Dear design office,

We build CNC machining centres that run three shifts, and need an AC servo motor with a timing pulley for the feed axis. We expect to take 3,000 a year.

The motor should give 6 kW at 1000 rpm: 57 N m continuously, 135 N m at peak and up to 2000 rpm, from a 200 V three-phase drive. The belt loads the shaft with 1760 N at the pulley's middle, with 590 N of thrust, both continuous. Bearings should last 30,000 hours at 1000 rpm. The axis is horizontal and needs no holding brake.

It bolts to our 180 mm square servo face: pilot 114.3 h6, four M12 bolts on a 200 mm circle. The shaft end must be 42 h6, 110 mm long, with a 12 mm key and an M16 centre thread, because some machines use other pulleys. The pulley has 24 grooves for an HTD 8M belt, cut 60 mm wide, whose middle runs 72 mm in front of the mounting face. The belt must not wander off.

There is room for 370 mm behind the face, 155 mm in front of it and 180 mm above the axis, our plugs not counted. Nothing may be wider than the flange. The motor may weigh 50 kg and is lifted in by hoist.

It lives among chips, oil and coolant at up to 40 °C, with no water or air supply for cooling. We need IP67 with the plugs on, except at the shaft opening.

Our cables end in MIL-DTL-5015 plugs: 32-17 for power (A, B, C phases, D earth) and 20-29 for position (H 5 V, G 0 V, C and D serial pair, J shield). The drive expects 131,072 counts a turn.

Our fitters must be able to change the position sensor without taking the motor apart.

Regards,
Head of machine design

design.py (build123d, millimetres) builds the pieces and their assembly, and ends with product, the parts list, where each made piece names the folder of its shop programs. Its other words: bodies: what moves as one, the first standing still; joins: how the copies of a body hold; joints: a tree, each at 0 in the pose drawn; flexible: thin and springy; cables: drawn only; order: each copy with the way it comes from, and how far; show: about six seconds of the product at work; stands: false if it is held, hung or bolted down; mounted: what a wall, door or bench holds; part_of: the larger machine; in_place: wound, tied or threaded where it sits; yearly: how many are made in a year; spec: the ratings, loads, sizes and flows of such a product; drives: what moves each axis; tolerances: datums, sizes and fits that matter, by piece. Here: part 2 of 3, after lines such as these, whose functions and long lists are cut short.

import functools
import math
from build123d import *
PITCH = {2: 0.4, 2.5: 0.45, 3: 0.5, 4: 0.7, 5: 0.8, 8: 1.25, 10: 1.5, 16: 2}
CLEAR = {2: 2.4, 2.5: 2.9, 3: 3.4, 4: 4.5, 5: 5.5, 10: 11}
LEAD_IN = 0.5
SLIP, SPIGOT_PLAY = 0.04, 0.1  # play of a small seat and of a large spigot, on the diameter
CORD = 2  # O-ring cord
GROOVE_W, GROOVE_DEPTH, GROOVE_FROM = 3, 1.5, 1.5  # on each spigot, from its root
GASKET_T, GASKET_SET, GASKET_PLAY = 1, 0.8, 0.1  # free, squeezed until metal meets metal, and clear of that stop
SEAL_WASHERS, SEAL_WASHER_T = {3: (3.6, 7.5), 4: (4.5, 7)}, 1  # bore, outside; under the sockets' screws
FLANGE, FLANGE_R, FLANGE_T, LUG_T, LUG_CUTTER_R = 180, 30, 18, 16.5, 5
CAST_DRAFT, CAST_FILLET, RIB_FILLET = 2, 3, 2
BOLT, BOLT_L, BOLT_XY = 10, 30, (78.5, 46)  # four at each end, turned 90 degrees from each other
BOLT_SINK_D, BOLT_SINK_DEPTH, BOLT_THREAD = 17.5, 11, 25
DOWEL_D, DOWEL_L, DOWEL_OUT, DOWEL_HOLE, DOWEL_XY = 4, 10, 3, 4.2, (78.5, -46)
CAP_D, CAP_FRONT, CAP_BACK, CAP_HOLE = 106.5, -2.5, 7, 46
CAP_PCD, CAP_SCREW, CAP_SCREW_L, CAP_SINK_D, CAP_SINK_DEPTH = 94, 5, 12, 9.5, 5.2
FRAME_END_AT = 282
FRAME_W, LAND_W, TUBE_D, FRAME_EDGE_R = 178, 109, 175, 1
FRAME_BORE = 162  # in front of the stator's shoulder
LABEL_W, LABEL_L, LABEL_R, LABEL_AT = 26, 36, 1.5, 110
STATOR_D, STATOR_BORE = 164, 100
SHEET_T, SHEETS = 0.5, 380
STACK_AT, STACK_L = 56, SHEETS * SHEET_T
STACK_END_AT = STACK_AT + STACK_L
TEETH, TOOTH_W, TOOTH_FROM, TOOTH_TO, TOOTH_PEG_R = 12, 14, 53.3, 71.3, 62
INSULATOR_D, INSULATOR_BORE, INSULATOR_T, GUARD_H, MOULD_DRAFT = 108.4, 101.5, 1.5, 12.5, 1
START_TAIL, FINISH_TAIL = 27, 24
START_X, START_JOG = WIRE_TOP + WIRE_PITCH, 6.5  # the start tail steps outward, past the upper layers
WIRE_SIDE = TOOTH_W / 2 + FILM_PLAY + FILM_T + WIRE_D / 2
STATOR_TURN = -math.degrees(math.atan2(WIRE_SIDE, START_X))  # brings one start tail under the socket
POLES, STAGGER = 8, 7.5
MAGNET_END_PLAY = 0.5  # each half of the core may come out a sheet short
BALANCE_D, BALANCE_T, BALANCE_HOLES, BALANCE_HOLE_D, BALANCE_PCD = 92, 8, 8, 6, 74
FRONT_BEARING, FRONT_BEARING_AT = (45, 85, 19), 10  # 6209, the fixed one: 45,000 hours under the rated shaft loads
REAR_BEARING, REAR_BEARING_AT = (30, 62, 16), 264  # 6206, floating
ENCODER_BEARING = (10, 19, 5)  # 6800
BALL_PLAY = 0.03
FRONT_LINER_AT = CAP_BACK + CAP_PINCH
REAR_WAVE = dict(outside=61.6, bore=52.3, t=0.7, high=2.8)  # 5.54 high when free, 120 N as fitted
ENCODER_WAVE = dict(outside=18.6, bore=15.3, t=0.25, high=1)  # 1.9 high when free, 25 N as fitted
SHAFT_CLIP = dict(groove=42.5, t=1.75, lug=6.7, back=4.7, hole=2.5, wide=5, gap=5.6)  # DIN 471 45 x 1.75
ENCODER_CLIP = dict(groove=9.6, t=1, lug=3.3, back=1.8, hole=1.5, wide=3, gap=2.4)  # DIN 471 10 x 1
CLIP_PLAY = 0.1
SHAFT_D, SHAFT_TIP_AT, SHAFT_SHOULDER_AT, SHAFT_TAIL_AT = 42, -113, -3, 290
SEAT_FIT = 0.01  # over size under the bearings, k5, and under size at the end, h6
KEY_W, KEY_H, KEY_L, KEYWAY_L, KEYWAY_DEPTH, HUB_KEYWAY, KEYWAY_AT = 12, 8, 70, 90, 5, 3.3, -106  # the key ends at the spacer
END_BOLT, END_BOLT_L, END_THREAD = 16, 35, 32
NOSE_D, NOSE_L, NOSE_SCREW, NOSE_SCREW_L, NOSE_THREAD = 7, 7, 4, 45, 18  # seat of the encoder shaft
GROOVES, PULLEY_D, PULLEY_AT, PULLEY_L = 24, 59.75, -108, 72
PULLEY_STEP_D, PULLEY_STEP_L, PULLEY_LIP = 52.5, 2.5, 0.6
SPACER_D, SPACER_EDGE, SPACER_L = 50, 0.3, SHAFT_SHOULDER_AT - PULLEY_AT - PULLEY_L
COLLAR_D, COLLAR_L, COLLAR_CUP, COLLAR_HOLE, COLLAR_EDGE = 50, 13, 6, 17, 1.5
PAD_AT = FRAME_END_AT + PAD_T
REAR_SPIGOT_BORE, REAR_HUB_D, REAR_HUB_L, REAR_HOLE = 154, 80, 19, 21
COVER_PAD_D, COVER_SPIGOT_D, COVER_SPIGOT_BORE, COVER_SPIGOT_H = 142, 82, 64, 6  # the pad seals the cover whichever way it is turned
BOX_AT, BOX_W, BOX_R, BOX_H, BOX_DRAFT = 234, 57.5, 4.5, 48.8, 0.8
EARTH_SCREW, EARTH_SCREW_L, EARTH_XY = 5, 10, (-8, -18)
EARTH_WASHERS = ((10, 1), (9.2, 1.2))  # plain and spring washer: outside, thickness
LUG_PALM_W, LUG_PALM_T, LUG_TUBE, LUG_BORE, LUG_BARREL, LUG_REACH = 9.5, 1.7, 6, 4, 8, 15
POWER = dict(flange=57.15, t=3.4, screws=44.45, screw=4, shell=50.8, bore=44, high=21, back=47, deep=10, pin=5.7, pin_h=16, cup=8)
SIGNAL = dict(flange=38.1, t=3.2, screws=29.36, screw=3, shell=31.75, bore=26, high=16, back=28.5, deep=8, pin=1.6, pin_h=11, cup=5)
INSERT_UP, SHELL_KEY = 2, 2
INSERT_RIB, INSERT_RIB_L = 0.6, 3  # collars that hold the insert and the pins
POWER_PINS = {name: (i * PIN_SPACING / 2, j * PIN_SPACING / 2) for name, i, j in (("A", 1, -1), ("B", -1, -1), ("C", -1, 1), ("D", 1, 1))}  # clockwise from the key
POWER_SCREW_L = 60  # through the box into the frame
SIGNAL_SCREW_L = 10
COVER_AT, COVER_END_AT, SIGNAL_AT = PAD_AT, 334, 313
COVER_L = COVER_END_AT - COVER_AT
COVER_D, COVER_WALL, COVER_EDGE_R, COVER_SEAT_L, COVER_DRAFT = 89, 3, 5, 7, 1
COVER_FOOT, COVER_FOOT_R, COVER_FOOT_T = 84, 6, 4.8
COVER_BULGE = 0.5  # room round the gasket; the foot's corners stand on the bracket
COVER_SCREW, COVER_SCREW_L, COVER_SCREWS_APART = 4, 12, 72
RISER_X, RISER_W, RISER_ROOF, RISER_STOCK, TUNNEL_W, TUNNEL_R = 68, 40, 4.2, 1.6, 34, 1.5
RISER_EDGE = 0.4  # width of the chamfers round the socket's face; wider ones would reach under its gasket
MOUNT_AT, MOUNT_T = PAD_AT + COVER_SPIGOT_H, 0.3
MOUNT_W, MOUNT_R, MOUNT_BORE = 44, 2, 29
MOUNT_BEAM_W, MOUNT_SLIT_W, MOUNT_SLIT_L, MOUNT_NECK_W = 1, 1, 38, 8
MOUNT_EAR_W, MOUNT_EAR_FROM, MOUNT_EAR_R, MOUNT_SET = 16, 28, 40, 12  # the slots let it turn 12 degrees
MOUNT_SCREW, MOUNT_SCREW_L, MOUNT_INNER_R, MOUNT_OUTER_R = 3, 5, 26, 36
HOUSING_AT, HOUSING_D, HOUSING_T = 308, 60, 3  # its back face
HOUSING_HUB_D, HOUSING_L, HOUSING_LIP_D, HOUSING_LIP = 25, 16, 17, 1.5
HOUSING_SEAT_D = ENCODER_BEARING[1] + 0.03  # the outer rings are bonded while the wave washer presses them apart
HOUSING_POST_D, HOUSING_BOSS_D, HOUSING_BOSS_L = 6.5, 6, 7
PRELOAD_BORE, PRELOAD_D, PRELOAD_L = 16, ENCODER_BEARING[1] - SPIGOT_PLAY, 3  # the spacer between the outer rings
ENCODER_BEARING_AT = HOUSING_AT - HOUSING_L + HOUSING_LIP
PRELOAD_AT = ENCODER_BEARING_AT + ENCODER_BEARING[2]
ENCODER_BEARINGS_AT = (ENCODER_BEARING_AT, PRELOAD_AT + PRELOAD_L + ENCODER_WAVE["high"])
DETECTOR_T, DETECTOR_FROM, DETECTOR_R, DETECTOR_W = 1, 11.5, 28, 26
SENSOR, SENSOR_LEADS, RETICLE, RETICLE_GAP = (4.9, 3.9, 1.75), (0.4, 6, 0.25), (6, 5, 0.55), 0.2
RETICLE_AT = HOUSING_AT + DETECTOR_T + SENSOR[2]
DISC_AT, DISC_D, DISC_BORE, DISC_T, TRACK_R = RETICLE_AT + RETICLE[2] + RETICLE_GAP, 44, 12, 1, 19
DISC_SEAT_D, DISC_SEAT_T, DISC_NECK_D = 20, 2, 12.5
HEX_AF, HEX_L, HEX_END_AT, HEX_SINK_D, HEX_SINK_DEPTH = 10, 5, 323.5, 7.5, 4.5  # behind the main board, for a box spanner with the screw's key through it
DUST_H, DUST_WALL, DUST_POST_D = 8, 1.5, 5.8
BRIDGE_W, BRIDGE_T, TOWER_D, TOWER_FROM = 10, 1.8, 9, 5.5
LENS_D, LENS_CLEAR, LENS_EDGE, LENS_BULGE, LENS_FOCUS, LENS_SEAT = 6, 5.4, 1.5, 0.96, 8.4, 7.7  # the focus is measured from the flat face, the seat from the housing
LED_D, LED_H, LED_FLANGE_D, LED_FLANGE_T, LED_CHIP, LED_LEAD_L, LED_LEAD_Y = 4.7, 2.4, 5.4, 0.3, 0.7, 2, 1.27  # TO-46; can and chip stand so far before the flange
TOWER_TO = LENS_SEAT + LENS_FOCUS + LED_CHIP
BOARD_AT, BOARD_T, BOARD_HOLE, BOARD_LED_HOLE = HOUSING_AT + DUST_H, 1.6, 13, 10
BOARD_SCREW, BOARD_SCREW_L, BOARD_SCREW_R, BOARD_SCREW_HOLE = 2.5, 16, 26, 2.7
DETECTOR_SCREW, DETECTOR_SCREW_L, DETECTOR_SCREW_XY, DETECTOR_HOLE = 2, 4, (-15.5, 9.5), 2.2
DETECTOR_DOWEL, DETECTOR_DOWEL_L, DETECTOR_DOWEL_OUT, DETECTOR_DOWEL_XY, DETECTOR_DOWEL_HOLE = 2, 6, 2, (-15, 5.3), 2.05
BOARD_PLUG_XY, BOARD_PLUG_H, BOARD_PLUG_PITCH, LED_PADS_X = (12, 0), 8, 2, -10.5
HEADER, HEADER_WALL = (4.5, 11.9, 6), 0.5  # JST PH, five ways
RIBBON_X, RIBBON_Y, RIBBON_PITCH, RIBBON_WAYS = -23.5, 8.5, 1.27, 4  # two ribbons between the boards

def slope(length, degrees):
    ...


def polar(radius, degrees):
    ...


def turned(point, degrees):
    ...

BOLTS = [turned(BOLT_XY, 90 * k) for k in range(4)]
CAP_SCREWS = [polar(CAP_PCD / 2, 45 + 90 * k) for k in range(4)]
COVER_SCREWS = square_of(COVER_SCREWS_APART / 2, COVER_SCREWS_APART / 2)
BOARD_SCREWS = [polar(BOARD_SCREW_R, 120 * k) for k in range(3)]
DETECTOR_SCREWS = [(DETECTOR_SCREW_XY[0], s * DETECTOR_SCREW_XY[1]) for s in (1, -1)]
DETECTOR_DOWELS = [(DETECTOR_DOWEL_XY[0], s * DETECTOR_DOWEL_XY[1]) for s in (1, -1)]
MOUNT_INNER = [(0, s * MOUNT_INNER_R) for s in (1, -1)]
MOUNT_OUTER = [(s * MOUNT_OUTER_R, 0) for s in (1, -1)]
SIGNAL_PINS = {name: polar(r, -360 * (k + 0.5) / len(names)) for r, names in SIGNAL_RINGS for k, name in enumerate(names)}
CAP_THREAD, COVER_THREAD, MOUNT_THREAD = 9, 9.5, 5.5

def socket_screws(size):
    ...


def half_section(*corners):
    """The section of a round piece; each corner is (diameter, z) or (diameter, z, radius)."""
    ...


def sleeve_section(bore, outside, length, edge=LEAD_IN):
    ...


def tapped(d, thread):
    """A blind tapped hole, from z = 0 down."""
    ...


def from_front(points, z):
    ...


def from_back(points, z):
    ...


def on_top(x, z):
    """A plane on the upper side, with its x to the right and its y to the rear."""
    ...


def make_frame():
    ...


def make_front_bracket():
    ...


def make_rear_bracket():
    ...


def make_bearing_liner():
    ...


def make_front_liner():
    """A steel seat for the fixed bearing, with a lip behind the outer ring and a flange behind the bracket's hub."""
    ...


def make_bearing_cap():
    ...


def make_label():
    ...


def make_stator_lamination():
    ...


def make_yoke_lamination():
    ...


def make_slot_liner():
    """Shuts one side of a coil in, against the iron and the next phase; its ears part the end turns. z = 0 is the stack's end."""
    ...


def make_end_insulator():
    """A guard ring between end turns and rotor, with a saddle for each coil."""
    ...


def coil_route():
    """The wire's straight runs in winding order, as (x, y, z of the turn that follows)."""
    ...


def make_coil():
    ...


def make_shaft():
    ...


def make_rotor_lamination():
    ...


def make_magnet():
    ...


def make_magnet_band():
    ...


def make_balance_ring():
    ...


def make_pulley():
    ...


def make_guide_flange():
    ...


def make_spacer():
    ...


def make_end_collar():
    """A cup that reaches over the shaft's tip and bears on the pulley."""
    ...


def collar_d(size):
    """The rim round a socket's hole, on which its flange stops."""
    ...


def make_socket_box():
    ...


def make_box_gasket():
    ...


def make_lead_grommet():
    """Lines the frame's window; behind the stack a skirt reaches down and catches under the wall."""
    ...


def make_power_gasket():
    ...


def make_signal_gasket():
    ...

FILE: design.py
# ---- Encoder


def cover_room(stock=0):
    """The inside of the cover as cast, with the tunnel under the socket; stock lengthens it at the foot."""
    mouth, depth = COVER_SPIGOT_D - 1, COVER_L - COVER_WALL
    with BuildPart() as room:
        revolve(half_section((0, -stock), (mouth, -stock), (mouth - 2 * slope(depth + stock, COVER_DRAFT), depth, COVER_EDGE_R - COVER_WALL), (0, depth)), Axis.Z)
        with BuildSketch(Plane.XY.offset(-stock)):
            RectangleRounded(RISER_X - RISER_ROOF, TUNNEL_W, TUNNEL_R, align=(Align.MIN, Align.CENTER))
        tunnel = extrude(amount=depth + stock, taper=COVER_DRAFT, mode=Mode.PRIVATE)
        add(tunnel.fillet(TUNNEL_R / 2, tunnel.edges().group_by(Axis.Z)[-1]))
    return room.part


def encoder_cover_body(stock=0):
    """The cover as cast."""
    foot = Plane.XY.offset(-stock)
    with BuildPart() as cover:
        revolve(half_section((0, -stock), (COVER_D, -stock), (COVER_D - 2 * slope(COVER_L + stock, COVER_DRAFT), COVER_L, COVER_EDGE_R), (0, COVER_L)), Axis.Z)
        with BuildSketch(foot):
            RectangleRounded(COVER_FOOT, COVER_FOOT, COVER_FOOT_R)
        extrude(amount=COVER_FOOT_T + stock, taper=2 * COVER_DRAFT)
        fillet(cover.edges(Select.NEW).group_by(Axis.Z)[-1], RIB_FILLET / 2)
        with BuildSketch(foot):
            Rectangle(RISER_X + RISER_STOCK, RISER_W, align=(Align.MIN, Align.CENTER))
        extrude(amount=COVER_L + stock, taper=COVER_DRAFT)
        fillet([e for e in cover.edges(Select.NEW) if e.length > COVER_L / 2 and abs((e @ 0.5).Y) > RISER_W / 4], RIB_FILLET / 2)
        add(cover_room(stock), mode=Mode.SUBTRACT)
    return cover.part


def cover_seal_outline(more=0):
    with BuildSketch() as outline:
        Circle(COVER_D / 2 + more)
        Rectangle(RISER_X + 4 * more, RISER_W + 2 * more, align=(Align.MIN, Align.CENTER))
    return outline.sketch


def make_encoder_cover():
    mouth, socket = GASKET_SET + LEAD_IN, on_top(RISER_X + GASKET_SET, SIGNAL_AT - COVER_AT)
    with BuildPart() as cover:
        add(encoder_cover_body())
        split(bisect_by=Plane.YZ.offset(RISER_X), keep=Keep.BOTTOM)
        with Locations(*[Location((RISER_X, s * RISER_W / 2, 0), (s * COVER_DRAFT, 0, 45)) for s in (1, -1)]):  # chamfers beside the socket
            Box(RISER_EDGE, RISER_EDGE, 3 * COVER_L, mode=Mode.SUBTRACT)
        with Locations(Location((RISER_X, 0, COVER_L), (0, 45, 0))):  # and behind it
            Box(RISER_EDGE, RISER_W, RISER_EDGE, mode=Mode.SUBTRACT)
        extrude(cover_seal_outline(COVER_BULGE), amount=GASKET_SET, mode=Mode.SUBTRACT)
        revolve(half_section((0, 0), (COVER_SPIGOT_D + 2 * mouth, 0), (COVER_SPIGOT_D, mouth), (COVER_SPIGOT_D, COVER_SEAT_L), (0, COVER_SEAT_L)), Axis.Z, mode=Mode.SUBTRACT)
        with Locations(*COVER_SCREWS):
            Hole(CLEAR[COVER_SCREW] / 2, COVER_FOOT_T)
        with BuildSketch(socket):
            Circle(collar_d(SIGNAL) / 2)
        extrude(amount=-GASKET_SET)
        with BuildSketch(socket):
            Circle(SIGNAL["back"] / 2 + LEAD_IN)
            with Locations(*socket_screws(SIGNAL)):
                Circle(SIGNAL["screw"] / 2)
        extrude(amount=-GASKET_SET - RISER_ROOF - 2 * TUNNEL_R, mode=Mode.SUBTRACT)
    return cover.part


def make_cover_gasket():
    with BuildPart() as gasket:
        with BuildSketch():
            add(cover_seal_outline())
            Circle(COVER_SPIGOT_D / 2, mode=Mode.SUBTRACT)
            RectangleRounded(RISER_X - RISER_ROOF, TUNNEL_W, TUNNEL_R, align=(Align.MIN, Align.CENTER), mode=Mode.SUBTRACT)
        extrude(amount=GASKET_T)
    return gasket.part


POST_L = HOUSING_AT - MOUNT_AT - MOUNT_T


def encoder_housing_body():
    """The housing as cast, before its bore; z = 0 is its back face."""
    with BuildPart() as housing:
        rim, root = HOUSING_D - 2 * slope(HOUSING_T, 2 * MOULD_DRAFT), HOUSING_HUB_D + 2 * slope(HOUSING_L - HOUSING_T, 2 * MOULD_DRAFT)
        revolve(half_section((0, 0), (HOUSING_D, 0), (rim, -HOUSING_T), (root, -HOUSING_T, CAST_FILLET / 3), (HOUSING_HUB_D, -HOUSING_L), (0, -HOUSING_L)), Axis.Z)
        for places, d, length in ((MOUNT_INNER, HOUSING_POST_D, POST_L), (BOARD_SCREWS, HOUSING_BOSS_D, HOUSING_BOSS_L)):
            with Locations(*from_back(places, -length)):
                Cone(d / 2, d / 2 + slope(length, 2 * MOULD_DRAFT), length, align=(Align.CENTER, Align.CENTER, Align.MIN))
    return housing.part


def make_encoder_housing():
    seat, floor = HOUSING_SEAT_D, HOUSING_LIP - HOUSING_L
    with BuildPart() as housing:
        add(encoder_housing_body())
        revolve(half_section((0, 0), (seat + 0.6, 0), (seat, -0.3), (seat, floor), (HOUSING_LIP_D, floor), (HOUSING_LIP_D, -HOUSING_L), (0, -HOUSING_L)), Axis.Z, mode=Mode.SUBTRACT)
        with Locations(*from_front(MOUNT_INNER, -POST_L)):
            add(tapped(MOUNT_SCREW, MOUNT_THREAD), mode=Mode.SUBTRACT)
        with Locations(*BOARD_SCREWS):
            Hole(BOARD_SCREW / 2)
        with Locations(*DETECTOR_SCREWS):
            Hole(DETECTOR_SCREW / 2)
        with Locations(*DETECTOR_DOWELS):
            Hole(DETECTOR_DOWEL / 2)
    return housing.part


def make_encoder_spacer():
    with BuildPart() as spacer:
        revolve(sleeve_section(PRELOAD_BORE, PRELOAD_D, PRELOAD_L, SPACER_EDGE / 2), Axis.Z)
    return spacer.part


def encoder_shaft_line():
    """Its outside from nose to tail, before the hexagon is milled, as (diameter, z); z = 0 is the motor shaft's tail."""
    nose, journal, spigot, e = NOSE_D - SLIP / 2, ENCODER_BEARING[0] + SEAT_FIT / 2, DISC_BORE - SLIP, 0.3
    first, seat = ENCODER_BEARING_AT - SHAFT_TAIL_AT, DISC_AT - SHAFT_TAIL_AT
    clip, last, end = first - ENCODER_CLIP["t"] - CLIP_PLAY, ENCODER_BEARINGS_AT[1] + ENCODER_BEARING[2] - SHAFT_TAIL_AT, HEX_END_AT - SHAFT_TAIL_AT
    return [
        (nose - 2 * e, -NOSE_L), (nose, e - NOSE_L), (nose, 0), (journal, 0), (journal, clip), (ENCODER_CLIP["groove"], clip), (ENCODER_CLIP["groove"], first),
        (journal, first), (journal, last), (DISC_NECK_D, last), (DISC_NECK_D, seat - DISC_SEAT_T), (DISC_SEAT_D, seat - DISC_SEAT_T), (DISC_SEAT_D, seat),
        (spigot, seat), (spigot, end - e), (spigot - 2 * e, end)]


def make_encoder_shaft():
    line = encoder_shaft_line()
    with BuildPart() as shaft:
        revolve(half_section((0, line[0][1]), *line, (0, line[-1][1])), Axis.Z)
        with Locations((0, 0, line[-1][1])):
            CounterBoreHole(CLEAR[NOSE_SCREW] / 2, HEX_SINK_D / 2, HEX_SINK_DEPTH)
        with BuildSketch(Plane.XY.offset(line[-1][1])):
            Circle(DISC_BORE)
            RegularPolygon(HEX_AF / 2, 6, major_radius=False, mode=Mode.SUBTRACT)
        extrude(amount=-HEX_L, mode=Mode.SUBTRACT)
    return shaft.part


def make_encoder_mount():
    """A flat cross spring. Slits free a beam along each side of a stiff frame; two go to the bracket and two to the housing,
    so that it is stiff against turning, and soft along the shaft and across it."""
    with BuildPart() as mount:
        with BuildSketch() as flat:
            with PolarLocations(MOUNT_EAR_FROM, 2):
                Rectangle(MOUNT_EAR_R, MOUNT_EAR_W, align=(Align.MIN, Align.CENTER))
            Circle(MOUNT_EAR_R, mode=Mode.INTERSECT)
            Rectangle(2 * MOUNT_OUTER_R, MOUNT_NECK_W)
            SlotCenterToCenter(2 * MOUNT_INNER_R, MOUNT_NECK_W, rotation=90)
            RectangleRounded(MOUNT_W, MOUNT_W, MOUNT_R)
            fillet([v for v in flat.vertices() if abs(v.X) > MOUNT_W / 2 + 1 or min(abs(v.X), abs(v.Y)) < MOUNT_NECK_W and abs(v.Y) < MOUNT_W / 2 + 1], MOUNT_BEAM_W)
            Circle(MOUNT_BORE / 2, mode=Mode.SUBTRACT)
            with PolarLocations(MOUNT_W / 2 - MOUNT_BEAM_W - MOUNT_SLIT_W / 2, 4):
                SlotOverall(MOUNT_SLIT_L, MOUNT_SLIT_W, rotation=90, mode=Mode.SUBTRACT)
            with Locations(*MOUNT_INNER):
                Circle(CLEAR[MOUNT_SCREW] / 2, mode=Mode.SUBTRACT)
            with PolarLocations(0, 2):
                SlotArc(Edge.make_circle(MOUNT_OUTER_R, start_angle=-MOUNT_SET / 2, end_angle=MOUNT_SET / 2), CLEAR[MOUNT_SCREW], mode=Mode.SUBTRACT)
        extrude(amount=MOUNT_T)
    return mount.part


def light_way():
    """The tower's inside: the lens goes in from the disc's side, the emitter from behind."""
    seat = LENS_D + SPIGOT_PLAY
    with BuildPart() as way:
        revolve(half_section((0, TOWER_FROM), (seat, TOWER_FROM), (seat, LENS_SEAT), (LENS_CLEAR, LENS_SEAT), (LED_D + SLIP, TOWER_TO - LED_H), (LED_D + SLIP, TOWER_TO), (0, TOWER_TO)), Axis.Z)
    return Location((-TRACK_R, 0, 0)) * way.part


def make_dust_ring():
    """Closes the disc's room between housing and main board, and holds lens and emitter over the track."""
    inside, lean = HOUSING_D - 2 * DUST_WALL, 2 * slope(DUST_H, MOULD_DRAFT)
    with BuildPart() as tower:
        revolve(half_section((0, TOWER_FROM), (TOWER_D - lean / 2, TOWER_FROM), (TOWER_D, DUST_H), (TOWER_D - 2 * lean, TOWER_TO), (0, TOWER_TO)), Axis.Z)
    with BuildPart() as ring:
        revolve(half_section((inside, 0), (HOUSING_D - lean, 0), (HOUSING_D, DUST_H), (inside - lean, DUST_H)), Axis.Z)
        with Locations(*BOARD_SCREWS):
            Cone(DUST_POST_D / 2, (DUST_POST_D + lean) / 2, DUST_H, align=(Align.CENTER, Align.CENTER, Align.MIN))
        with BuildSketch(Plane.XY.offset(DUST_H)):
            SlotCenterPoint((-HOUSING_D / 2, 0), (-TRACK_R, 0), BRIDGE_W)
            Circle(inside / 2 + DUST_WALL / 2, mode=Mode.INTERSECT)
        extrude(amount=-BRIDGE_T)
        with Locations((-TRACK_R, 0)):
            add(tower.part)
        add(light_way(), mode=Mode.SUBTRACT)
        with Locations(*BOARD_SCREWS):
            Hole(CLEAR[BOARD_SCREW] / 2)
    return ring.part


def make_main_board():
    with BuildPart() as board:
        with BuildSketch():
            Circle(HOUSING_D / 2)
            Circle(BOARD_HOLE / 2, mode=Mode.SUBTRACT)
            with Locations((-TRACK_R, 0)):
                Circle(BOARD_LED_HOLE / 2, mode=Mode.SUBTRACT)
            with Locations(*BOARD_SCREWS):
                Circle(BOARD_SCREW_HOLE / 2, mode=Mode.SUBTRACT)
        extrude(amount=BOARD_T)
    return board.part


def make_detector_board():
    with BuildPart() as board:
        with BuildSketch():
            Circle(DETECTOR_R)
            with Locations((-DETECTOR_FROM, 0)):
                Rectangle(DETECTOR_R, DETECTOR_W, align=(Align.MAX, Align.CENTER), mode=Mode.INTERSECT)
            with Locations(*DETECTOR_SCREWS):
                Circle(DETECTOR_HOLE / 2, mode=Mode.SUBTRACT)
            with Locations(*DETECTOR_DOWELS):
                Circle(DETECTOR_DOWEL_HOLE / 2, mode=Mode.SUBTRACT)
        extrude(amount=DETECTOR_T)
    return board.part


# ---- Bought parts

CAP_HEADS = {4: (7, 4, 3), 5: (8.5, 5, 4), 10: (16, 10, 8), 16: (24, 16, 14)}  # diameter, height, key
PAN_HEADS = {2: (4, 1.6), 2.5: (5, 2.1), 3: (5.6, 2.4), 4: (7, 2.6), 5: (9.5, 3.7)}  # diameter, height


def shank_line(d, length, top=0):
    return [(0, -length), (0.8 * d, -length), (d, 0.1 * d - length), (d, top)]


def make_cap_screw(d, length):
    head, high, key = CAP_HEADS[d]
    with BuildPart() as screw:
        revolve(half_section(*shank_line(d, length), (head, 0), (head, high, 0.1 * d), (0, high)), Axis.Z)
        with BuildSketch(Plane.XY.offset(high)):
            RegularPolygon(key / 2, 6, major_radius=False)
        extrude(amount=-0.55 * high, mode=Mode.SUBTRACT)
    return screw.part


def make_pan_screw(d, length):
    head, high = PAN_HEADS[d]
    with BuildPart() as screw:
        revolve(half_section(*shank_line(d, length), (head, 0), (head, high, 0.55 * high), (0, high)), Axis.Z)
        with BuildSketch(Plane.XY.offset(high)):
            Rectangle(0.55 * head, 0.2 * d)
            Rectangle(0.2 * d, 0.55 * head)
        extrude(amount=-0.6 * high, mode=Mode.SUBTRACT)
    return screw.part


def make_dowel(d, length):
    with BuildPart() as dowel:
        Cylinder(d / 2, length, align=(Align.CENTER, Align.CENTER, Align.MIN))
        chamfer(dowel.edges().filter_by(GeomType.CIRCLE), 0.1 * d)
    return dowel.part


def make_key():
    with BuildPart() as key:
        with BuildSketch():
            SlotOverall(KEY_L, KEY_W, rotation=90)
        extrude(amount=KEY_H)
        chamfer(key.edges().filter_by(Plane.XY), 0.5)
    return key.part


def ball_row(bore, outside, width, play=0):
    with BuildSketch(Plane.XZ) as row:
        with Locations(((bore + outside) / 4, width / 2)):
            Circle(0.15 * (outside - bore) + play)
    return row.sketch


def make_inner_ring(bore, outside, width):
    with BuildPart() as ring:
        revolve(sleeve_section(bore, bore + 0.32 * (outside - bore), width, 0.04 * width), Axis.Z)
        revolve(ball_row(bore, outside, width, BALL_PLAY), Axis.Z, mode=Mode.SUBTRACT)
    return ring.part


def make_outer_ring(bore, outside, width):
    """With both seals, and the balls as one ring"""
    lip, land, e = bore + 0.32 * (outside - bore) + 0.1, outside - 0.28 * (outside - bore), 0.04 * width
    near = [(lip, e), (land, e), (land, 0), (outside - 2 * e, 0), (outside, e)]
    with BuildPart() as ring:
        revolve(half_section(*near, *[(d, width - z) for d, z in reversed(near)]), Axis.Z)
        revolve(ball_row(bore, outside, width), Axis.Z)
    return ring.part


def make_circlip(groove, t, lug, back, hole, wide, gap):
    inner, across = groove / 2, (gap + wide) / 2
    with BuildPart() as clip:
        with BuildSketch():
            with Locations((0, 0.2 * back)):
                Circle(inner + 0.8 * back)
            with Locations((-across, -0.6 * inner), (across, -0.6 * inner)):
                Rectangle(wide, inner + lug, align=(Align.CENTER, Align.MAX))
            Circle(inner + lug, mode=Mode.INTERSECT)
            Circle(inner, mode=Mode.SUBTRACT)
            Rectangle(gap, inner + 2 * lug, align=(Align.CENTER, Align.MAX), mode=Mode.SUBTRACT)
            down = math.sqrt((inner + lug - hole) ** 2 - across**2)
            with Locations((-across, -down), (across, -down)):
                Circle(hole / 2, mode=Mode.SUBTRACT)
        extrude(amount=t)
    return clip.part


def make_wave_washer(outside, bore, t, high):
    wave = (high - t) / 2
    rims = [Edge.make_spline([(*polar(d / 2, a), wave + polar(wave, 3 * a)[0]) for a in range(0, 360, 10)], periodic=True) for d in (bore, outside)]
    with BuildPart() as washer:
        extrude(Face.make_surface_from_curves(*rims), amount=t, dir=(0, 0, 1))
    return washer.part


def ring_bore(spigot):
    return round(spigot - 2 * GROOVE_DEPTH)


def make_o_ring(spigot):
    with BuildPart() as ring:
        Torus((ring_bore(spigot) + CORD) / 2, CORD / 2)
    return ring.part


def make_socket_shell(size):
    """z = 0 is the underside of its flange; the coupling thread is a plain round of its major diameter"""
    top, t, e = size["t"] + size["high"], size["t"], size["shell"] / 40
    with BuildPart() as shell:
        with BuildSketch():
            RectangleRounded(size["flange"], size["flange"], (size["flange"] - size["screws"]) / 2)
            with Locations(*socket_screws(size)):
                Circle(CLEAR[size["screw"]] / 2, mode=Mode.SUBTRACT)
        extrude(amount=t)
        revolve(half_section(
            (0, -size["deep"]), (size["back"], -size["deep"]), (size["back"], t), (size["shell"], t), (size["shell"], t + e), (size["shell"] - 2 * e, t + e),
            (size["shell"] - 2 * e, t + 4 * e), (size["shell"], t + 5 * e), (size["shell"], top - e), (size["shell"] - 2 * e, top), (0, top)), Axis.Z)
        Hole(size["bore"] / 2)
        Cylinder(size["bore"] / 2 + INSERT_RIB, INSERT_RIB_L, mode=Mode.SUBTRACT)
        with Locations((size["bore"] / 2, 0, t + INSERT_UP)):  # polarising key
            Box(SHELL_KEY * 1.5, SHELL_KEY, size["high"] - INSERT_UP - e, align=(Align.CENTER, Align.CENTER, Align.MIN))
    return shell.part


def make_socket_insert(size, pins):
    with BuildPart() as insert:
        with BuildSketch(Plane.XY.offset(-size["deep"])):
            Circle(size["bore"] / 2)
        extrude(amount=size["deep"] + size["t"] + INSERT_UP)
        Cylinder(size["bore"] / 2 + INSERT_RIB, INSERT_RIB_L)
        with Locations(*pins):
            Hole(size["pin"] / 2)
            Cylinder(size["pin"] / 2 + INSERT_RIB, INSERT_RIB_L, mode=Mode.SUBTRACT)
    return insert.part


def make_socket_pin(size):
    """A round-nosed pin with a solder cup."""
    d, tip, end = size["pin"], size["t"] + INSERT_UP + size["pin_h"], -size["deep"] - size["cup"]
    with BuildPart() as pin:
        revolve(half_section((0, end + size["cup"] / 2), (0.8 * d, end + size["cup"] / 2), (0.8 * d, end), (d, end), (d, tip, 0.45 * d), (0, tip)), Axis.Z)
        Cylinder(d / 2 + INSERT_RIB, INSERT_RIB_L)
    return pin.part


def make_earth_lug():
    with BuildPart() as lug:
        with BuildSketch():
            Circle(LUG_PALM_W / 2)
            Rectangle(LUG_REACH - LUG_BARREL, LUG_TUBE, align=(Align.MIN, Align.CENTER))
            Circle(EARTH_SCREW / 2 + 0.15, mode=Mode.SUBTRACT)
        extrude(amount=LUG_PALM_T)
        with Locations(Location((LUG_REACH, 0, LUG_TUBE / 2 + 0.1), (0, 90, 0))):
            Cylinder(LUG_TUBE / 2, LUG_BARREL + 1, align=(Align.CENTER, Align.CENTER, Align.MAX))
            Hole(LUG_BORE / 2, LUG_BARREL)
    return lug.part


def make_earth_screw():
    """With its two captive washers; z = 0 is under the lower one."""
    (plain, plain_t), (spring, spring_t) = EARTH_WASHERS
    with BuildPart() as screw:
        revolve(half_section((0, 0), (plain, 0), (plain, plain_t), (spring, plain_t), (spring, plain_t + spring_t), (0, plain_t + spring_t)), Axis.Z)
        with Locations((0, 0, plain_t + spring_t)):
            add(make_pan_screw(EARTH_SCREW, EARTH_SCREW_L))
    return screw.part


def make_seal_washer(d):
    """Steel ring and rubber lip as one"""
    with BuildPart() as washer:
        revolve(sleeve_section(*SEAL_WASHERS[d], SEAL_WASHER_T, 0.1), Axis.Z)
    return washer.part


def header_room():
    """The header's inside, with the slot that keys the plug."""
    wide, long, high = HEADER
    with BuildPart() as room:
        with BuildSketch(Plane.XY.offset(2 * HEADER_WALL)):
            Rectangle(wide - 2 * HEADER_WALL, long - 2 * HEADER_WALL)
            Rectangle(wide / 2, long / 2, align=(Align.MIN, Align.CENTER))
        extrude(amount=high - 2 * HEADER_WALL)
    return room.part


def make_board_header():
    """Without its pins"""
    with BuildPart() as header:
        Box(*HEADER, align=(Align.CENTER, Align.CENTER, Align.MIN))
        add(header_room(), mode=Mode.SUBTRACT)
    return header.part


def make_board_plug():
    wide, long, high = HEADER
    with BuildPart() as plug:
        add(header_room())
        with BuildSketch(Plane.XY.offset(high)):
            Rectangle(wide, long)
        extrude(amount=BOARD_PLUG_H - high)
    return plug.part


def make_code_disc():
    with BuildPart() as disc:
        with BuildSketch():
            Circle(DISC_D / 2)
            Circle(DISC_BORE / 2, mode=Mode.SUBTRACT)
        extrude(amount=DISC_T)
    return disc.part


def make_emitter():
    """z = 0 is the flange's face that lies on the tower."""
    with BuildPart() as led:
        revolve(half_section((0, -LED_H), (LED_D, -LED_H, LED_FLANGE_T), (LED_D, 0), (LED_FLANGE_D, 0), (LED_FLANGE_D, LED_FLANGE_T), (0, LED_FLANGE_T)), Axis.Z)
        with Locations((0, LED_LEAD_Y, LED_FLANGE_T), (0, -LED_LEAD_Y, LED_FLANGE_T)):
            Cylinder(0.22, LED_LEAD_L, align=(Align.CENTER, Align.CENTER, Align.MIN))
    return led.part


def make_lens():
    """z = 0 is its flat face."""
    with BuildPart() as lens:
        with BuildSketch(Plane.XZ):
            with BuildLine():
                dome = TangentArc((0, LENS_EDGE + LENS_BULGE), (LENS_D / 2, LENS_EDGE), tangent=(1, 0))
                Polyline(dome @ 1, (LENS_D / 2, 0), (0, 0), dome @ 0)
            make_face()
        revolve(axis=Axis.Z)
    return lens.part

def make_photo_sensor():
    """With straight leads"""
    (long, wide, high), foot = SENSOR, SENSOR_LEADS[2]
    with BuildPart() as sensor:
        with GridLocations(RIBBON_PITCH, 0, RIBBON_WAYS, 1):
            Box(*SENSOR_LEADS, align=(Align.CENTER, Align.CENTER, Align.MIN))
        with Locations((0, 0, foot)):
            Box(long, wide, high - foot, align=(Align.CENTER, Align.CENTER, Align.MIN))
    return sensor.part


def make_reticle():
    with BuildPart() as reticle:
        Box(*RETICLE, align=(Align.CENTER, Align.CENTER, Align.MIN))
    return reticle.part


# ---- Assembly

AXIS_HEIGHT = FLANGE / 2
MOTOR = Plane(origin=(0, 0, AXIS_HEIGHT), x_dir=(0, 0, 1), z_dir=(0, 1, 0)).location
STRIP_X = FRAME_W / 2
POWER_X, SIGNAL_X = STRIP_X + BOX_H, RISER_X + GASKET_SET
LED_AT, TRACK = HOUSING_AT + TOWER_TO, (-TRACK_R, 0)
O_RING_OFF = GROOVE_FROM + GROOVE_W / 2
ROWS = [(STACK_AT + (k * STACK_L + MAGNET_END_PLAY) / 2, (k - 0.5) * STAGGER) for k in range(2)]
TOOTH_TURNS = [STATOR_TURN + 360 * k / TEETH for k in range(TEETH)]


def at(z, xy=(0, 0), turn=0):
    """On the motor, facing the rear."""
    return MOTOR * Location((*xy, z), (0, 0, turn))


def flipped(z, xy=(0, 0), turn=0):
    """On the motor, facing the front."""
    return at(z, xy, turn) * Rotation(180, 0, 0)


def above(x, z, xy=(0, 0)):
    """On the upper side, facing up."""
    return MOTOR * on_top(x, z).location * Location((*xy, 0))


if __name__ == "__main__":
    stator_sheet, yoke_sheet, rotor_sheet = make_stator_lamination(), make_yoke_lamination(), make_rotor_lamination()
    liner, insulator, coil = make_slot_liner(), make_end_insulator(), make_coil()
    magnet, band, balance_ring = make_magnet(), make_magnet_band(), make_balance_ring()
    bolt, dowel, cap_screw, guide = make_cap_screw(BOLT, BOLT_L), make_dowel(DOWEL_D, DOWEL_L), make_cap_screw(CAP_SCREW, CAP_SCREW_L), make_guide_flange()
    cover_screw = make_cap_screw(COVER_SCREW, COVER_SCREW_L)
    power_screw, signal_screw = make_pan_screw(POWER["screw"], POWER_SCREW_L), make_pan_screw(SIGNAL["screw"], SIGNAL_SCREW_L)
    mount_screw, board_screw = make_pan_screw(MOUNT_SCREW, MOUNT_SCREW_L), make_pan_screw(BOARD_SCREW, BOARD_SCREW_L)
    detector_screw, detector_dowel = make_pan_screw(DETECTOR_SCREW, DETECTOR_SCREW_L), make_dowel(DETECTOR_DOWEL, DETECTOR_DOWEL_L)
    power_seal, signal_seal = make_seal_washer(POWER["screw"]), make_seal_washer(SIGNAL["screw"])
    power_pin, signal_pin = make_socket_pin(POWER), make_socket_pin(SIGNAL)
    small_inner, small_outer = make_inner_ring(*ENCODER_BEARING), make_outer_ring(*ENCODER_BEARING)
    sink = (GASKET_T - GASKET_SET) / 2
    assembly = Compound(children=[
        at(FLANGE_T) * make_frame(),  # Frame-1
        at(0) * make_front_bracket(),  # Front bracket-1
        at(FRAME_END_AT) * make_rear_bracket(),  # Rear bracket-1
        *[flipped(BOLT_SINK_DEPTH, xy) * bolt for xy in BOLTS],  # Bracket screw
        *[at(PAD_AT, xy) * bolt for xy in BOLTS],  # Bracket screw
        *[at(z, DOWEL_XY) * dowel for z in (FLANGE_T - DOWEL_OUT, FRAME_END_AT + DOWEL_OUT - DOWEL_L)],  # Dowel
        at(FLANGE_T + O_RING_OFF) * make_o_ring(FRAME_BORE),  # Front O-ring-1
        at(FRAME_END_AT - O_RING_OFF) * make_o_ring(STATOR_D),  # Rear O-ring-1
        above(STRIP_X, LABEL_AT) * make_label(),  # Label-1
        *[at(STACK_AT + k * SHEET_T, turn=STATOR_TURN) * stator_sheet for k in range(SHEETS)],  # Stator lamination
        *[at(STACK_AT + k * SHEET_T, turn=STATOR_TURN) * yoke_sheet for k in range(SHEETS)],  # Yoke lamination
        *[at(STACK_AT, turn=a) * liner for a in TOOTH_TURNS],  # Slot liner
        *[flipped(STACK_END_AT, turn=a) * liner for a in TOOTH_TURNS],  # Slot liner
        flipped(STACK_AT, turn=STATOR_TURN) * insulator,  # End insulator-1
        at(STACK_END_AT, turn=STATOR_TURN) * insulator,  # End insulator-2
        *[at(STACK_AT, turn=a) * coil for a in TOOTH_TURNS],  # Coil
        at(0) * make_shaft(),  # Shaft-1
        *[flipped(STACK_AT + (k + 1) * SHEET_T) * rotor_sheet for k in range(SHEETS // 2)],  # Rotor lamination
        *[at(STACK_AT + k * SHEET_T) * rotor_sheet for k in range(SHEETS // 2, SHEETS)],  # Rotor lamination
        *[at(z, turn=a + 360 * k / POLES) * magnet for z, a in ROWS for k in range(POLES)],  # Magnet
        *[at(z, turn=a) * band for z, a in ROWS],  # Magnet band
        at(STACK_AT - BALANCE_T) * balance_ring,  # Balance ring-1
        flipped(STACK_END_AT + BALANCE_T) * balance_ring,  # Balance ring-2
        at(FRONT_BEARING_AT) * make_inner_ring(*FRONT_BEARING),  # Front bearing inner-1
        at(FRONT_BEARING_AT) * make_outer_ring(*FRONT_BEARING),  # Front bearing outer-1
        at(FRONT_BEARING_AT - SHAFT_CLIP["t"]) * make_circlip(**SHAFT_CLIP),  # Shaft circlip-1
        at(FRONT_LINER_AT) * make_front_liner(),  # Front liner-1
        at(0) * make_bearing_cap(),  # Bearing cap-1
        *[flipped(CAP_FRONT + CAP_SINK_DEPTH, xy) * cap_screw for xy in CAP_SCREWS],  # Bearing cap screw
        at(REAR_BEARING_AT) * make_inner_ring(*REAR_BEARING),  # Rear bearing inner-1
        at(REAR_BEARING_AT) * make_outer_ring(*REAR_BEARING),  # Rear bearing outer-1
        at(FRAME_END_AT - REAR_HUB_L) * make_bearing_liner(),  # Bearing liner-1
        at(REAR_BEARING_AT + REAR_BEARING[2]) * make_wave_washer(**REAR_WAVE),  # Wave washer-1
        at(PULLEY_AT + PULLEY_L) * make_spacer(),  # Spacer-1
        above(SHAFT_D / 2 - KEYWAY_DEPTH, KEYWAY_AT + KEY_L / 2) * make_key(),  # Key-1
        at(PULLEY_AT) * make_pulley(),  # Pulley-1
        flipped(PULLEY_AT + PULLEY_STEP_L) * guide,  # Guide flange-1
        at(PULLEY_AT + PULLEY_L - PULLEY_STEP_L) * guide,  # Guide flange-2
        at(PULLEY_AT - COLLAR_L) * make_end_collar(),  # End collar-1
        flipped(PULLEY_AT - COLLAR_L) * make_cap_screw(END_BOLT, END_BOLT_L),  # End bolt-1
        above(STRIP_X, BOX_AT) * make_lead_grommet(),  # Lead grommet-1
        above(STRIP_X - sink, BOX_AT) * make_box_gasket(),  # Box gasket-1
        above(STRIP_X, BOX_AT) * make_socket_box(),  # Socket box-1
        above(STRIP_X, BOX_AT, EARTH_XY) * make_earth_lug(),  # Earth lug-1
        above(STRIP_X + LUG_PALM_T, BOX_AT, EARTH_XY) * make_earth_screw(),  # Earth screw-1
        above(POWER_X - GASKET_SET - sink, BOX_AT) * make_power_gasket(),  # Power gasket-1
        above(POWER_X, BOX_AT) * make_socket_shell(POWER),  # Power socket shell-1
        above(POWER_X, BOX_AT) * make_socket_insert(POWER, POWER_PINS.values()),  # Power socket insert-1
        *[above(POWER_X, BOX_AT, xy) * power_pin for xy in POWER_PINS.values()],  # Power socket pin
        *[above(POWER_X + POWER["t"], BOX_AT, xy) * power_seal for xy in socket_screws(POWER)],  # Power seal washer
        *[above(POWER_X + POWER["t"] + SEAL_WASHER_T, BOX_AT, xy) * power_screw for xy in socket_screws(POWER)],  # Power socket screw
        at(SHAFT_TAIL_AT) * make_encoder_shaft(),  # Encoder shaft-1
        *[at(z) * small_inner for z in ENCODER_BEARINGS_AT],  # Encoder bearing inner
        *[at(z) * small_outer for z in ENCODER_BEARINGS_AT],  # Encoder bearing outer
        at(PRELOAD_AT) * make_encoder_spacer(),  # Encoder spacer-1
        at(PRELOAD_AT + PRELOAD_L) * make_wave_washer(**ENCODER_WAVE),  # Encoder wave washer-1
        at(ENCODER_BEARING_AT - ENCODER_CLIP["t"]) * make_circlip(**ENCODER_CLIP),  # Encoder circlip-1
        at(HEX_END_AT - HEX_SINK_DEPTH) * make_cap_screw(NOSE_SCREW, NOSE_SCREW_L),  # Encoder screw-1
        at(DISC_AT) * make_code_disc(),  # Code disc-1
        at(HOUSING_AT) * make_encoder_housing(),  # Encoder housing-1
        at(MOUNT_AT) * make_encoder_mount(),  # Encoder mount-1
        *[flipped(MOUNT_AT, xy) * mount_screw for xy in MOUNT_INNER],  # Mount screw
        *[at(MOUNT_AT + MOUNT_T, xy) * mount_screw for xy in MOUNT_OUTER],  # Mount screw
        at(HOUSING_AT) * make_detector_board(),  # Detector board-1
        *[at(HOUSING_AT + DETECTOR_T, xy) * detector_screw for xy in DETECTOR_SCREWS],  # Detector screw
        *[flipped(HOUSING_AT + DETECTOR_DOWEL_OUT, xy) * detector_dowel for xy in DETECTOR_DOWELS],  # Detector dowel
        at(HOUSING_AT + DETECTOR_T, TRACK) * make_photo_sensor(),  # Photo sensor-1
        at(RETICLE_AT, TRACK) * make_reticle(),  # Reticle-1
        at(HOUSING_AT) * make_dust_ring(),  # Dust ring-1
        flipped(HOUSING_AT + LENS_SEAT, TRACK) * make_lens(),  # Lens-1
        at(LED_AT, TRACK) * make_emitter(),  # Emitter-1
        at(BOARD_AT) * make_main_board(),  # Main board-1
        *[at(BOARD_AT + BOARD_T, xy) * board_screw for xy in BOARD_SCREWS],  # Board screw
        at(BOARD_AT + BOARD_T, BOARD_PLUG_XY) * make_board_header(),  # Board header-1
        at(BOARD_AT + BOARD_T, BOARD_PLUG_XY) * make_board_plug(),  # Board plug-1
        at(PAD_AT - sink) * make_cover_gasket(),  # Cover gasket-1
        at(COVER_AT) * make_encoder_cover(),  # Encoder cover-1
        *[at(COVER_AT + COVER_FOOT_T, xy) * cover_screw for xy in COVER_SCREWS],  # Cover screw
        above(RISER_X - sink, SIGNAL_AT) * make_signal_gasket(),  # Signal gasket-1
        above(SIGNAL_X, SIGNAL_AT) * make_socket_shell(SIGNAL),  # Signal socket shell-1
        above(SIGNAL_X, SIGNAL_AT) * make_socket_insert(SIGNAL, SIGNAL_PINS.values()),  # Signal socket insert-1
        *[above(SIGNAL_X, SIGNAL_AT, xy) * signal_pin for xy in SIGNAL_PINS.values()],  # Signal socket pin
        *[above(SIGNAL_X + SIGNAL["t"], SIGNAL_AT, xy) * signal_seal for xy in socket_screws(SIGNAL)],  # Signal seal washer
        *[above(SIGNAL_X + SIGNAL["t"] + SEAL_WASHER_T, SIGNAL_AT, xy) * signal_screw for xy in socket_screws(SIGNAL)],  # Signal socket screw
    ])

# ---- Product

FRONT, BACK, UP = [0, -1, 0], [0, 1, 0], [0, 0, 1]
BLACK = "#2f2e2d paint"
POWER_SOCKET = "box receptacle MS3102 32-17P, 2-18 UNS, 4 pins, 500 V, 80 A"
SIGNAL_SOCKET = "box receptacle MS3102 20-29P, 1 1/4-18 UNEF, 17 pins, 13 A"
FRONT_6209 = "deep groove ball bearing 6209-2RS C3, 45 x 85 x 19, seals and grease for 150 C"
REAR_6206 = "deep groove ball bearing 6206-2RS C3, 30 x 62 x 16, seals and grease for 150 C"
BOARD_CONNECTOR = "wire-to-board connector JST PH, 5 ways, 2 A: header B5B-PH-K and plug PHR-5"
PHASE_D, JUMPER_D, SIGNAL_D, RIBBON_T, LED_WIRE_D = 4.4, 3, 1, 0.9, 0.6
PHASE_COLOURS = ("blue rubber", "red rubber", "white rubber")  # W, U, V, from the tooth under the socket on
START, FINISH = 0, -1
# Each lead lies in a loop inside the box, so that the socket can be lifted 50 and soldered.
# For each pin: across, along, height over the strip, bearing and climb.
LEAD_LOOPS = {
    "A": [(1, -18, 16, -134, -12), (-17, -19, 14, 141, 0), (-20, -1, 16, 58, 11), (1, 8, 12, -2, -42)],
    "B": [(0, -13, 13, -19, -33), (20, -7, 14, 59, 32), (16, 9, 23, 145, 13), (-3, 13, 14, -144, -47)],
    "C": [(11, 3, 15, -35, 3), (14, -17, 24, -132, 15), (-4, -22, 25, 176, -16), (-17, -9, 17, 93, -44)],
    "D": [(-13, -6, 7, 163, -24), (-21, 15, 3, 61, 5), (22, 3, 5, -76, -6)]}
LEAD_WAY = [((86, 8, 2), (-0.8, 0.1, 0.6)), ((77, 11, 13), (-0.3, 0.4, 0.9))]  # in the grommet and past the end turns
SIGNAL_LOOP_XY, SIGNAL_LOOP_AT = (2, -12), 329  # lets the cover come off far enough to reach the plug
PARALLEL_WAY = [(0.08, 70, 31), (0.3, 62, 33), (0.55, 60.5, 30.5), (0.8, 63.5, 29.5), (0.95, 70.5, 29.5)]
SERIES_WAY = [(0.06, 62, 26), (0.35, 64, 26), (0.7, 67, 26), (0.93, 71, 29.5)]
STAR_WAY = [(0.15, 58.5, 25.5), (0.5, 57.5, 25.5), (0.85, 58.5, 25.5)]


def copies(name, last, first=1):
    return [f"{name}-{k}" for k in range(first, last + 1)]


def world(point):
    return [round(v, 2) for v in (MOTOR * Location(point)).position]


def heading(way):
    x, y, z = Vector(way).normalized()
    return [round(v, 3) for v in (y, z, x)]


def cable(d, finish, *stations):
    """Each station is a point and the way the cable runs there, in motor axes."""
    return {"d": d, "finish": finish, "through": [["housing", world(point), heading(way)] for point, way in stations]}


def tail(tooth, run, short=0):
    """The tip of a coil's START or FINISH tail."""
    x, y, length = (START_X, WIRE_SIDE, START_TAIL) if run == START else (*coil_route()[run][:2], FINISH_TAIL)
    return turned((x, y, STACK_END_AT + length - short), TOOTH_TURNS[tooth % TEETH])


def lead_loop(pin):
    y, z = POWER_PINS[pin]
    loop = [((STRIP_X + h, across, BOX_AT + along), (slope(1, climb), *polar(1, bearing))) for across, along, h, bearing, climb in LEAD_LOOPS[pin]]
    return [((POWER_X - POWER["deep"] - POWER["cup"], y, BOX_AT + z), (-1, 0, 0)), *loop]


def phase_lead(pin, tooth):
    """From a solder cup, through the grommet, to a coil's start."""
    x_end, y_end, z_end = tail(tooth, START, 1)
    window = [((x, across * tooth, STACK_END_AT + h), (down, aside * tooth, back)) for (x, across, h), (down, aside, back) in LEAD_WAY]
    end = ((x_end + (2 if tooth == 0 else 1), y_end - tooth, z_end), (-0.5, 0.85 * tooth, 0.85 if tooth == 0 else 0.1))
    return cable(PHASE_D, PHASE_COLOURS[tooth % 3], *lead_loop(pin), *window, end)


def jumper(start, end, path, finish):
    """A sleeved link between two tails; path lists (share of the way, radius, height over the stack)."""
    first, last = (math.degrees(math.atan2(y, x)) for x, y, _ in (start, end))
    span = (last - first + 180) % 360 - 180
    points = [Vector(p) for p in (start, *[(*polar(r, first + share * span), STACK_END_AT + h) for share, r, h in path], end)]
    ways = [points[min(k + 1, len(points) - 1)] - points[max(k - 1, 0)] for k in range(len(points))]
    return cable(JUMPER_D, finish, *[(tuple(p), w) for p, w in zip(points, ways)])


def signal_lead(k, pin, finish):
    """From the main board's plug, round a loop under the cover's roof, to a pin of the encoder socket."""
    (y, z), (loop_x, loop_y) = SIGNAL_PINS[pin], SIGNAL_LOOP_XY
    plug = (BOARD_PLUG_XY[0], BOARD_PLUG_XY[1] + BOARD_PLUG_PITCH * (2 - k), BOARD_AT + BOARD_T + BOARD_PLUG_H)
    radius = plug[1] - loop_y
    loop = [((loop_x + radius * x, loop_y + radius * across, SIGNAL_LOOP_AT), (-across, x, 0)) for x, across in ((0, 1), (-1, 0), (0, -1))]
    tunnel = ((COVER_SPIGOT_D / 2 - 5, (y - radius) / 2 - 2, (SIGNAL_LOOP_AT + SIGNAL_AT + z) / 2), (1, 0.7, (SIGNAL_AT + z - SIGNAL_LOOP_AT) / 20))
    return cable(SIGNAL_D, finish, (plug, (0, 0, 1)), *loop, tunnel, ((SIGNAL_X - SIGNAL["deep"] - SIGNAL["cup"], y, SIGNAL_AT + z), (1, 0, 0)))


def emitter_lead(side, finish):
    y, top = side * LED_LEAD_Y, LED_AT + LED_FLANGE_T + LED_LEAD_L
    return cable(LED_WIRE_D, finish, ((-TRACK_R, y, top), (0, 0, 1)), (((LED_PADS_X - TRACK_R) / 2, y, top + 3), (1, 0, 0)), ((LED_PADS_X, y, top), (0, 0, -1)), ((LED_PADS_X, y, BOARD_AT + BOARD_T), (0, 0, -1)))


def put(names, way, travel):
    return {"put": [names] if isinstance(names, str) else names, "from": way, "travel": travel}


def stacked(names):
    first, *others = names
    return [{"put": [first]}, *[put(name, BACK, 2 * SHEET_T) for name in others]]


def thread(d, length):
    return {"male": True, "d": d, "pitch": PITCH[d], "from": [0, 0, 0], "to": [0, 0, -length]}


def fit(d, z, size):
    """The band of a round face about its piece's axis, on the size as drawn."""
    return {"at": [0, d / 2, z], "size": size}


def made(folder, material, finish, **more):
    return {"folder": folder, "material": material, "finish": finish, **more}


STATOR_SHEETS, YOKE_SHEETS, ROTOR_SHEETS = (copies(f"{name} lamination", SHEETS) for name in ("Stator", "Yoke", "Rotor"))
CORES = ROTOR_SHEETS[: SHEETS // 2], ROTOR_SHEETS[SHEETS // 2 :]
COIL_LINERS = {f"Coil-{k}": [f"Slot liner-{k}", f"Slot liner-{k + TEETH}"] for k in range(1, TEETH + 1)}
LUG_MOUTH = (STRIP_X + LUG_TUBE / 2, EARTH_XY[0] + LUG_REACH, BOX_AT + EARTH_XY[1])
PULLEY_MIDDLE = world((0, 0, PULLEY_AT + PULLEY_L / 2))

product = {
    "name": "AC servo motor, 6 kW, 1000 rpm, with timing pulley",
    "yearly": 3000,
    "pieces": {
        "Frame": made("frame", "aluminium 6063-T6", BLACK),
        # On both brackets and the encoder cover, a brush breaks the machined edges that have no chamfer by 0.2 to 0.4
        "Front bracket": made("front_bracket", "aluminium A356", BLACK),
        "Rear bracket": made("rear_bracket", "aluminium A356", BLACK),
        "Bearing liner": made("bearing_liner", "steel C45", "bright steel"),
        "Front liner": made("front_liner", "steel C45", "bright steel"),
        "Bearing cap": made("bearing_cap", "aluminium A380", "aluminium"),
        "Label": made("label", "PET", "white plastic"),
        "Stator lamination": made("stator_lamination", "electrical steel M400-50A", "grey steel"),
        "Yoke lamination": made("yoke_lamination", "electrical steel M400-50A", "grey steel"),
        "Slot liner": made("slot_liner", "aramid paper", "#e8e0c4 plastic", flexible=True),  # calendered, to IEC 60819-3-3
        "End insulator": made("end_insulator", "PPS-GF40", "#d9d2b8 plastic"),
        "Coil": made("coil", "copper", "enamelled copper"),  # the wire comes enamelled, before it is wound
        "Shaft": made("shaft", "steel C45", "bright steel"),
        "Rotor lamination": made("rotor_lamination", "electrical steel M400-50A", "grey steel"),
        "Balance ring": made("balance_ring", "stainless steel 303", "stainless steel"),
        "Spacer": made("spacer", "steel C45", "blackened steel"),
        "Pulley": made("pulley", "steel C45", "#b9ab98 steel", set=True),
        "Guide flange": made("guide_flange", "steel DC01", "zinc steel"),
        "End collar": made("end_collar", "steel C45", "#8a8178 steel"),
        "Socket box": made("socket_box", "aluminium A380", "#1f1e1e paint"),
        "Lead grommet": made("lead_grommet", "rubber FKM", "black rubber"),
        "Box gasket": made("box_gasket", "rubber FKM", "black rubber"),
        "Power gasket": made("power_gasket", "rubber FKM", "black rubber"),
        "Signal gasket": made("signal_gasket", "rubber FKM", "black rubber"),
        "Cover gasket": made("cover_gasket", "rubber FKM", "black rubber"),
        "Encoder cover": made("encoder_cover", "aluminium A380", BLACK),
        "Encoder housing": made("encoder_housing", "aluminium A380", "aluminium"),
        "Encoder shaft": made("encoder_shaft", "stainless steel 303", "stainless steel"),
        "Encoder spacer": made("encoder_spacer", "stainless steel 303", "stainless steel"),
        "Encoder mount": made("encoder_mount", "stainless spring steel 301", "stainless steel"),  # follows the shaft's end by 0.6 either way, and by 0.1 sideways with 6 N
        "Dust ring": made("dust_ring", "PBT-GF30 V0", "black plastic"),
        "Main board": made("main_board", "FR4", "green plastic"),
        "Detector board": made("detector_board", "FR4", "green plastic"),
        "Magnet": {"bought": "sintered NdFeB arc magnet N48SH, 32 x 7 x 94.5, nickel-plated", "material": "neodymium", "finish": "nickel", "grams": 126},  # north and south out by turns
        "Magnet band": {"bought": "glass banding tape in epoxy, 0.3 thick", "material": "glass fibre", "finish": "#c9b56a plastic", "grams": 16},
        "Front bearing inner": {"bought": FRONT_6209, "material": "bearing steel 100Cr6", "finish": "bright steel", "grams": 120},
        "Front bearing outer": {"bought": FRONT_6209, "material": "bearing steel 100Cr6", "finish": "bright steel", "grams": 300},
        "Rear bearing inner": {"bought": REAR_6206, "material": "bearing steel 100Cr6", "finish": "bright steel", "grams": 55},
        "Rear bearing outer": {"bought": REAR_6206, "material": "bearing steel 100Cr6", "finish": "bright steel", "grams": 145},
        "Encoder bearing inner": {"bought": "BEARING 6800"},
        "Encoder bearing outer": {"bought": "BEARING 6800"},
        "Shaft circlip": {"bought": "shaft circlip DIN 471 45 x 1.75, groove 42.5 x 1.85", "material": "spring steel", "finish": "blackened spring steel", "grams": 7.2, "flexible": True},
        "Encoder circlip": {"bought": "shaft circlip DIN 471 10 x 1, groove 9.6 x 1.1", "material": "spring steel", "finish": "blackened spring steel", "grams": 0.4, "flexible": True},
        "Wave washer": {"bought": "wave spring washer for bearing 6206, 61.6 x 52.3 x 0.7, 120 N", "material": "spring steel", "finish": "bright steel", "grams": 4.6},
        "Encoder wave washer": {"bought": "wave spring washer for bearing 626, 18.6 x 15.3 x 0.25, 25 N", "material": "spring steel", "finish": "bright steel", "grams": 0.17, "flexible": True},
        "Key": {"bought": f"parallel key DIN6885 A {KEY_W} x {KEY_H} x {KEY_L}, steel C45", "material": "steel C45", "finish": "bright steel", "grams": 51},
        "Front O-ring": {"bought": f"ORING {ring_bore(FRAME_BORE)}x{CORD}", "material": "rubber FKM"},
        "Rear O-ring": {"bought": f"ORING {ring_bore(STATOR_D)}x{CORD}", "material": "rubber FKM"},
        "Power socket shell": {"bought": POWER_SOCKET, "material": "aluminium", "finish": "#6b655c steel", "grams": 75},
        "Power socket insert": {"bought": POWER_SOCKET, "material": "bakelite", "finish": "#2b2828 plastic", "grams": 32},
        "Power socket pin": {"bought": POWER_SOCKET, "material": "brass", "finish": "#e8e2cc steel", "grams": 8},
        "Signal socket shell": {"bought": SIGNAL_SOCKET, "material": "aluminium", "finish": "#6b655c steel", "grams": 25},
        "Signal socket insert": {"bought": SIGNAL_SOCKET, "material": "bakelite", "finish": "#2b2828 plastic", "grams": 9},
        "Signal socket pin": {"bought": SIGNAL_SOCKET, "material": "brass", "finish": "#e8e2cc steel", "grams": 0.5},
        "Earth lug": {"bought": "bare ring terminal 8 mm2, M5", "material": "copper, tinned", "finish": "tin", "grams": 2.2},
        "Code disc": {"bought": "chrome-on-glass code disc 44 x 12 x 1, 2048 lines", "material": "glass", "finish": "clear", "grams": 3.5},  # chrome toward the reticle
        "Reticle": {"bought": "chrome-on-glass reticle 6 x 5 x 0.55 to match the code disc: sine, cosine, index and three pole windows", "material": "glass", "finish": "clear", "grams": 0.04},
        "Photo sensor": {"bought": "six-channel photodiode array with amplifiers, clear SO-8, 3.3 V", "material": "epoxy", "finish": "#50565e plastic", "grams": 0.08},
        "Lens": {"bought": "singlet lens 6 mm, plano-convex, f 10 mm, glass", "material": "glass", "finish": "clear glass", "grams": 0.14},
        "Emitter": {"bought": "point-source LED 650 nm, spot 0.08, TO-46 with flat window, 2 V 20 mA", "material": "steel", "finish": "nickel", "grams": 0.25},
        "Board header": {"bought": BOARD_CONNECTOR, "material": "PA6", "finish": "white plastic", "grams": 0.3},
        "Board plug": {"bought": BOARD_CONNECTOR, "material": "PA6", "finish": "white plastic", "grams": 0.2},
        "Dowel": {"bought": f"ISO2338 {DOWEL_D}x{DOWEL_L}"},
        "Detector dowel": {"bought": f"ISO2338 {DETECTOR_DOWEL}x{DETECTOR_DOWEL_L}"},
        "Power seal washer": {"bought": "bonded seal M4, 4.5 x 7 x 1, FKM lip", "material": "steel", "finish": "#d8cf8f steel", "grams": 0.15},
        "Signal seal washer": {"bought": "bonded seal M3, 3.6 x 7.5 x 1, FKM lip", "material": "steel", "finish": "#d8cf8f steel", "grams": 0.2},
        "Earth screw": {"bought": "pan head screw JIS B1188 M5 x 10, with captive spring and plain washers", "material": "steel", "finish": "zinc steel", "grams": 4.2, "threads": [thread(EARTH_SCREW, EARTH_SCREW_L - sum(t for _, t in EARTH_WASHERS))]},
        # The other screws go in with thread locker: M2 and M2.5 at 0.2 N m, M3 at 0.6, M4 at 1.5, M5 at 3, M10 at 25
        "Bracket screw": {"bought": f"ISO4762 M{BOLT}x{BOLT_L}", "finish": "#6f6a62 steel"},
        "End bolt": {"bought": f"ISO4762 M{END_BOLT}x{END_BOLT_L}", "finish": "blackened steel"},  # 60 N m and no more: the spacer bears on the shaft's narrow shoulder
        "Bearing cap screw": {"bought": f"ISO4762 M{CAP_SCREW}x{CAP_SCREW_L}", "finish": "blackened steel"},
        "Cover screw": {"bought": f"ISO4762 M{COVER_SCREW}x{COVER_SCREW_L}"},
        "Encoder screw": {"bought": f"ISO4762 M{NOSE_SCREW}x{NOSE_SCREW_L}"},
        "Power socket screw": {"bought": "pan head screw JIS B1111 M4 x 60, yellow zinc", "material": "steel", "finish": "#d8cf8f steel", "grams": 5.5, "threads": [thread(POWER["screw"], POWER_SCREW_L)]},
        "Signal socket screw": {"bought": f"ISO7045 M3x{SIGNAL_SCREW_L}", "finish": "#d8cf8f steel"},
        "Mount screw": {"bought": f"ISO7045 M{MOUNT_SCREW}x{MOUNT_SCREW_L}"},
        "Board screw": {"bought": f"ISO7045 M{BOARD_SCREW}x{BOARD_SCREW_L}"},
        "Detector screw": {"bought": f"ISO7045 M{DETECTOR_SCREW}x{DETECTOR_SCREW_L}"},
    },
    "bodies": {
        "housing": ["Frame-1"],
        "rotor": [
            "Shaft-1", *ROTOR_SHEETS, *copies("Magnet", 2 * POLES), *copies("Magnet band", 2), *copies("Balance ring", 2), "Front bearing inner-1", "Shaft circlip-1",
            "Rear bearing inner-1", "Spacer-1", "Key-1", "Pulley-1", *copies("Guide flange", 2), "End collar-1", "End bolt-1",
            "Encoder shaft-1", *copies("Encoder bearing inner", 2), "Encoder circlip-1", "Encoder screw-1", "Code disc-1"],
    },
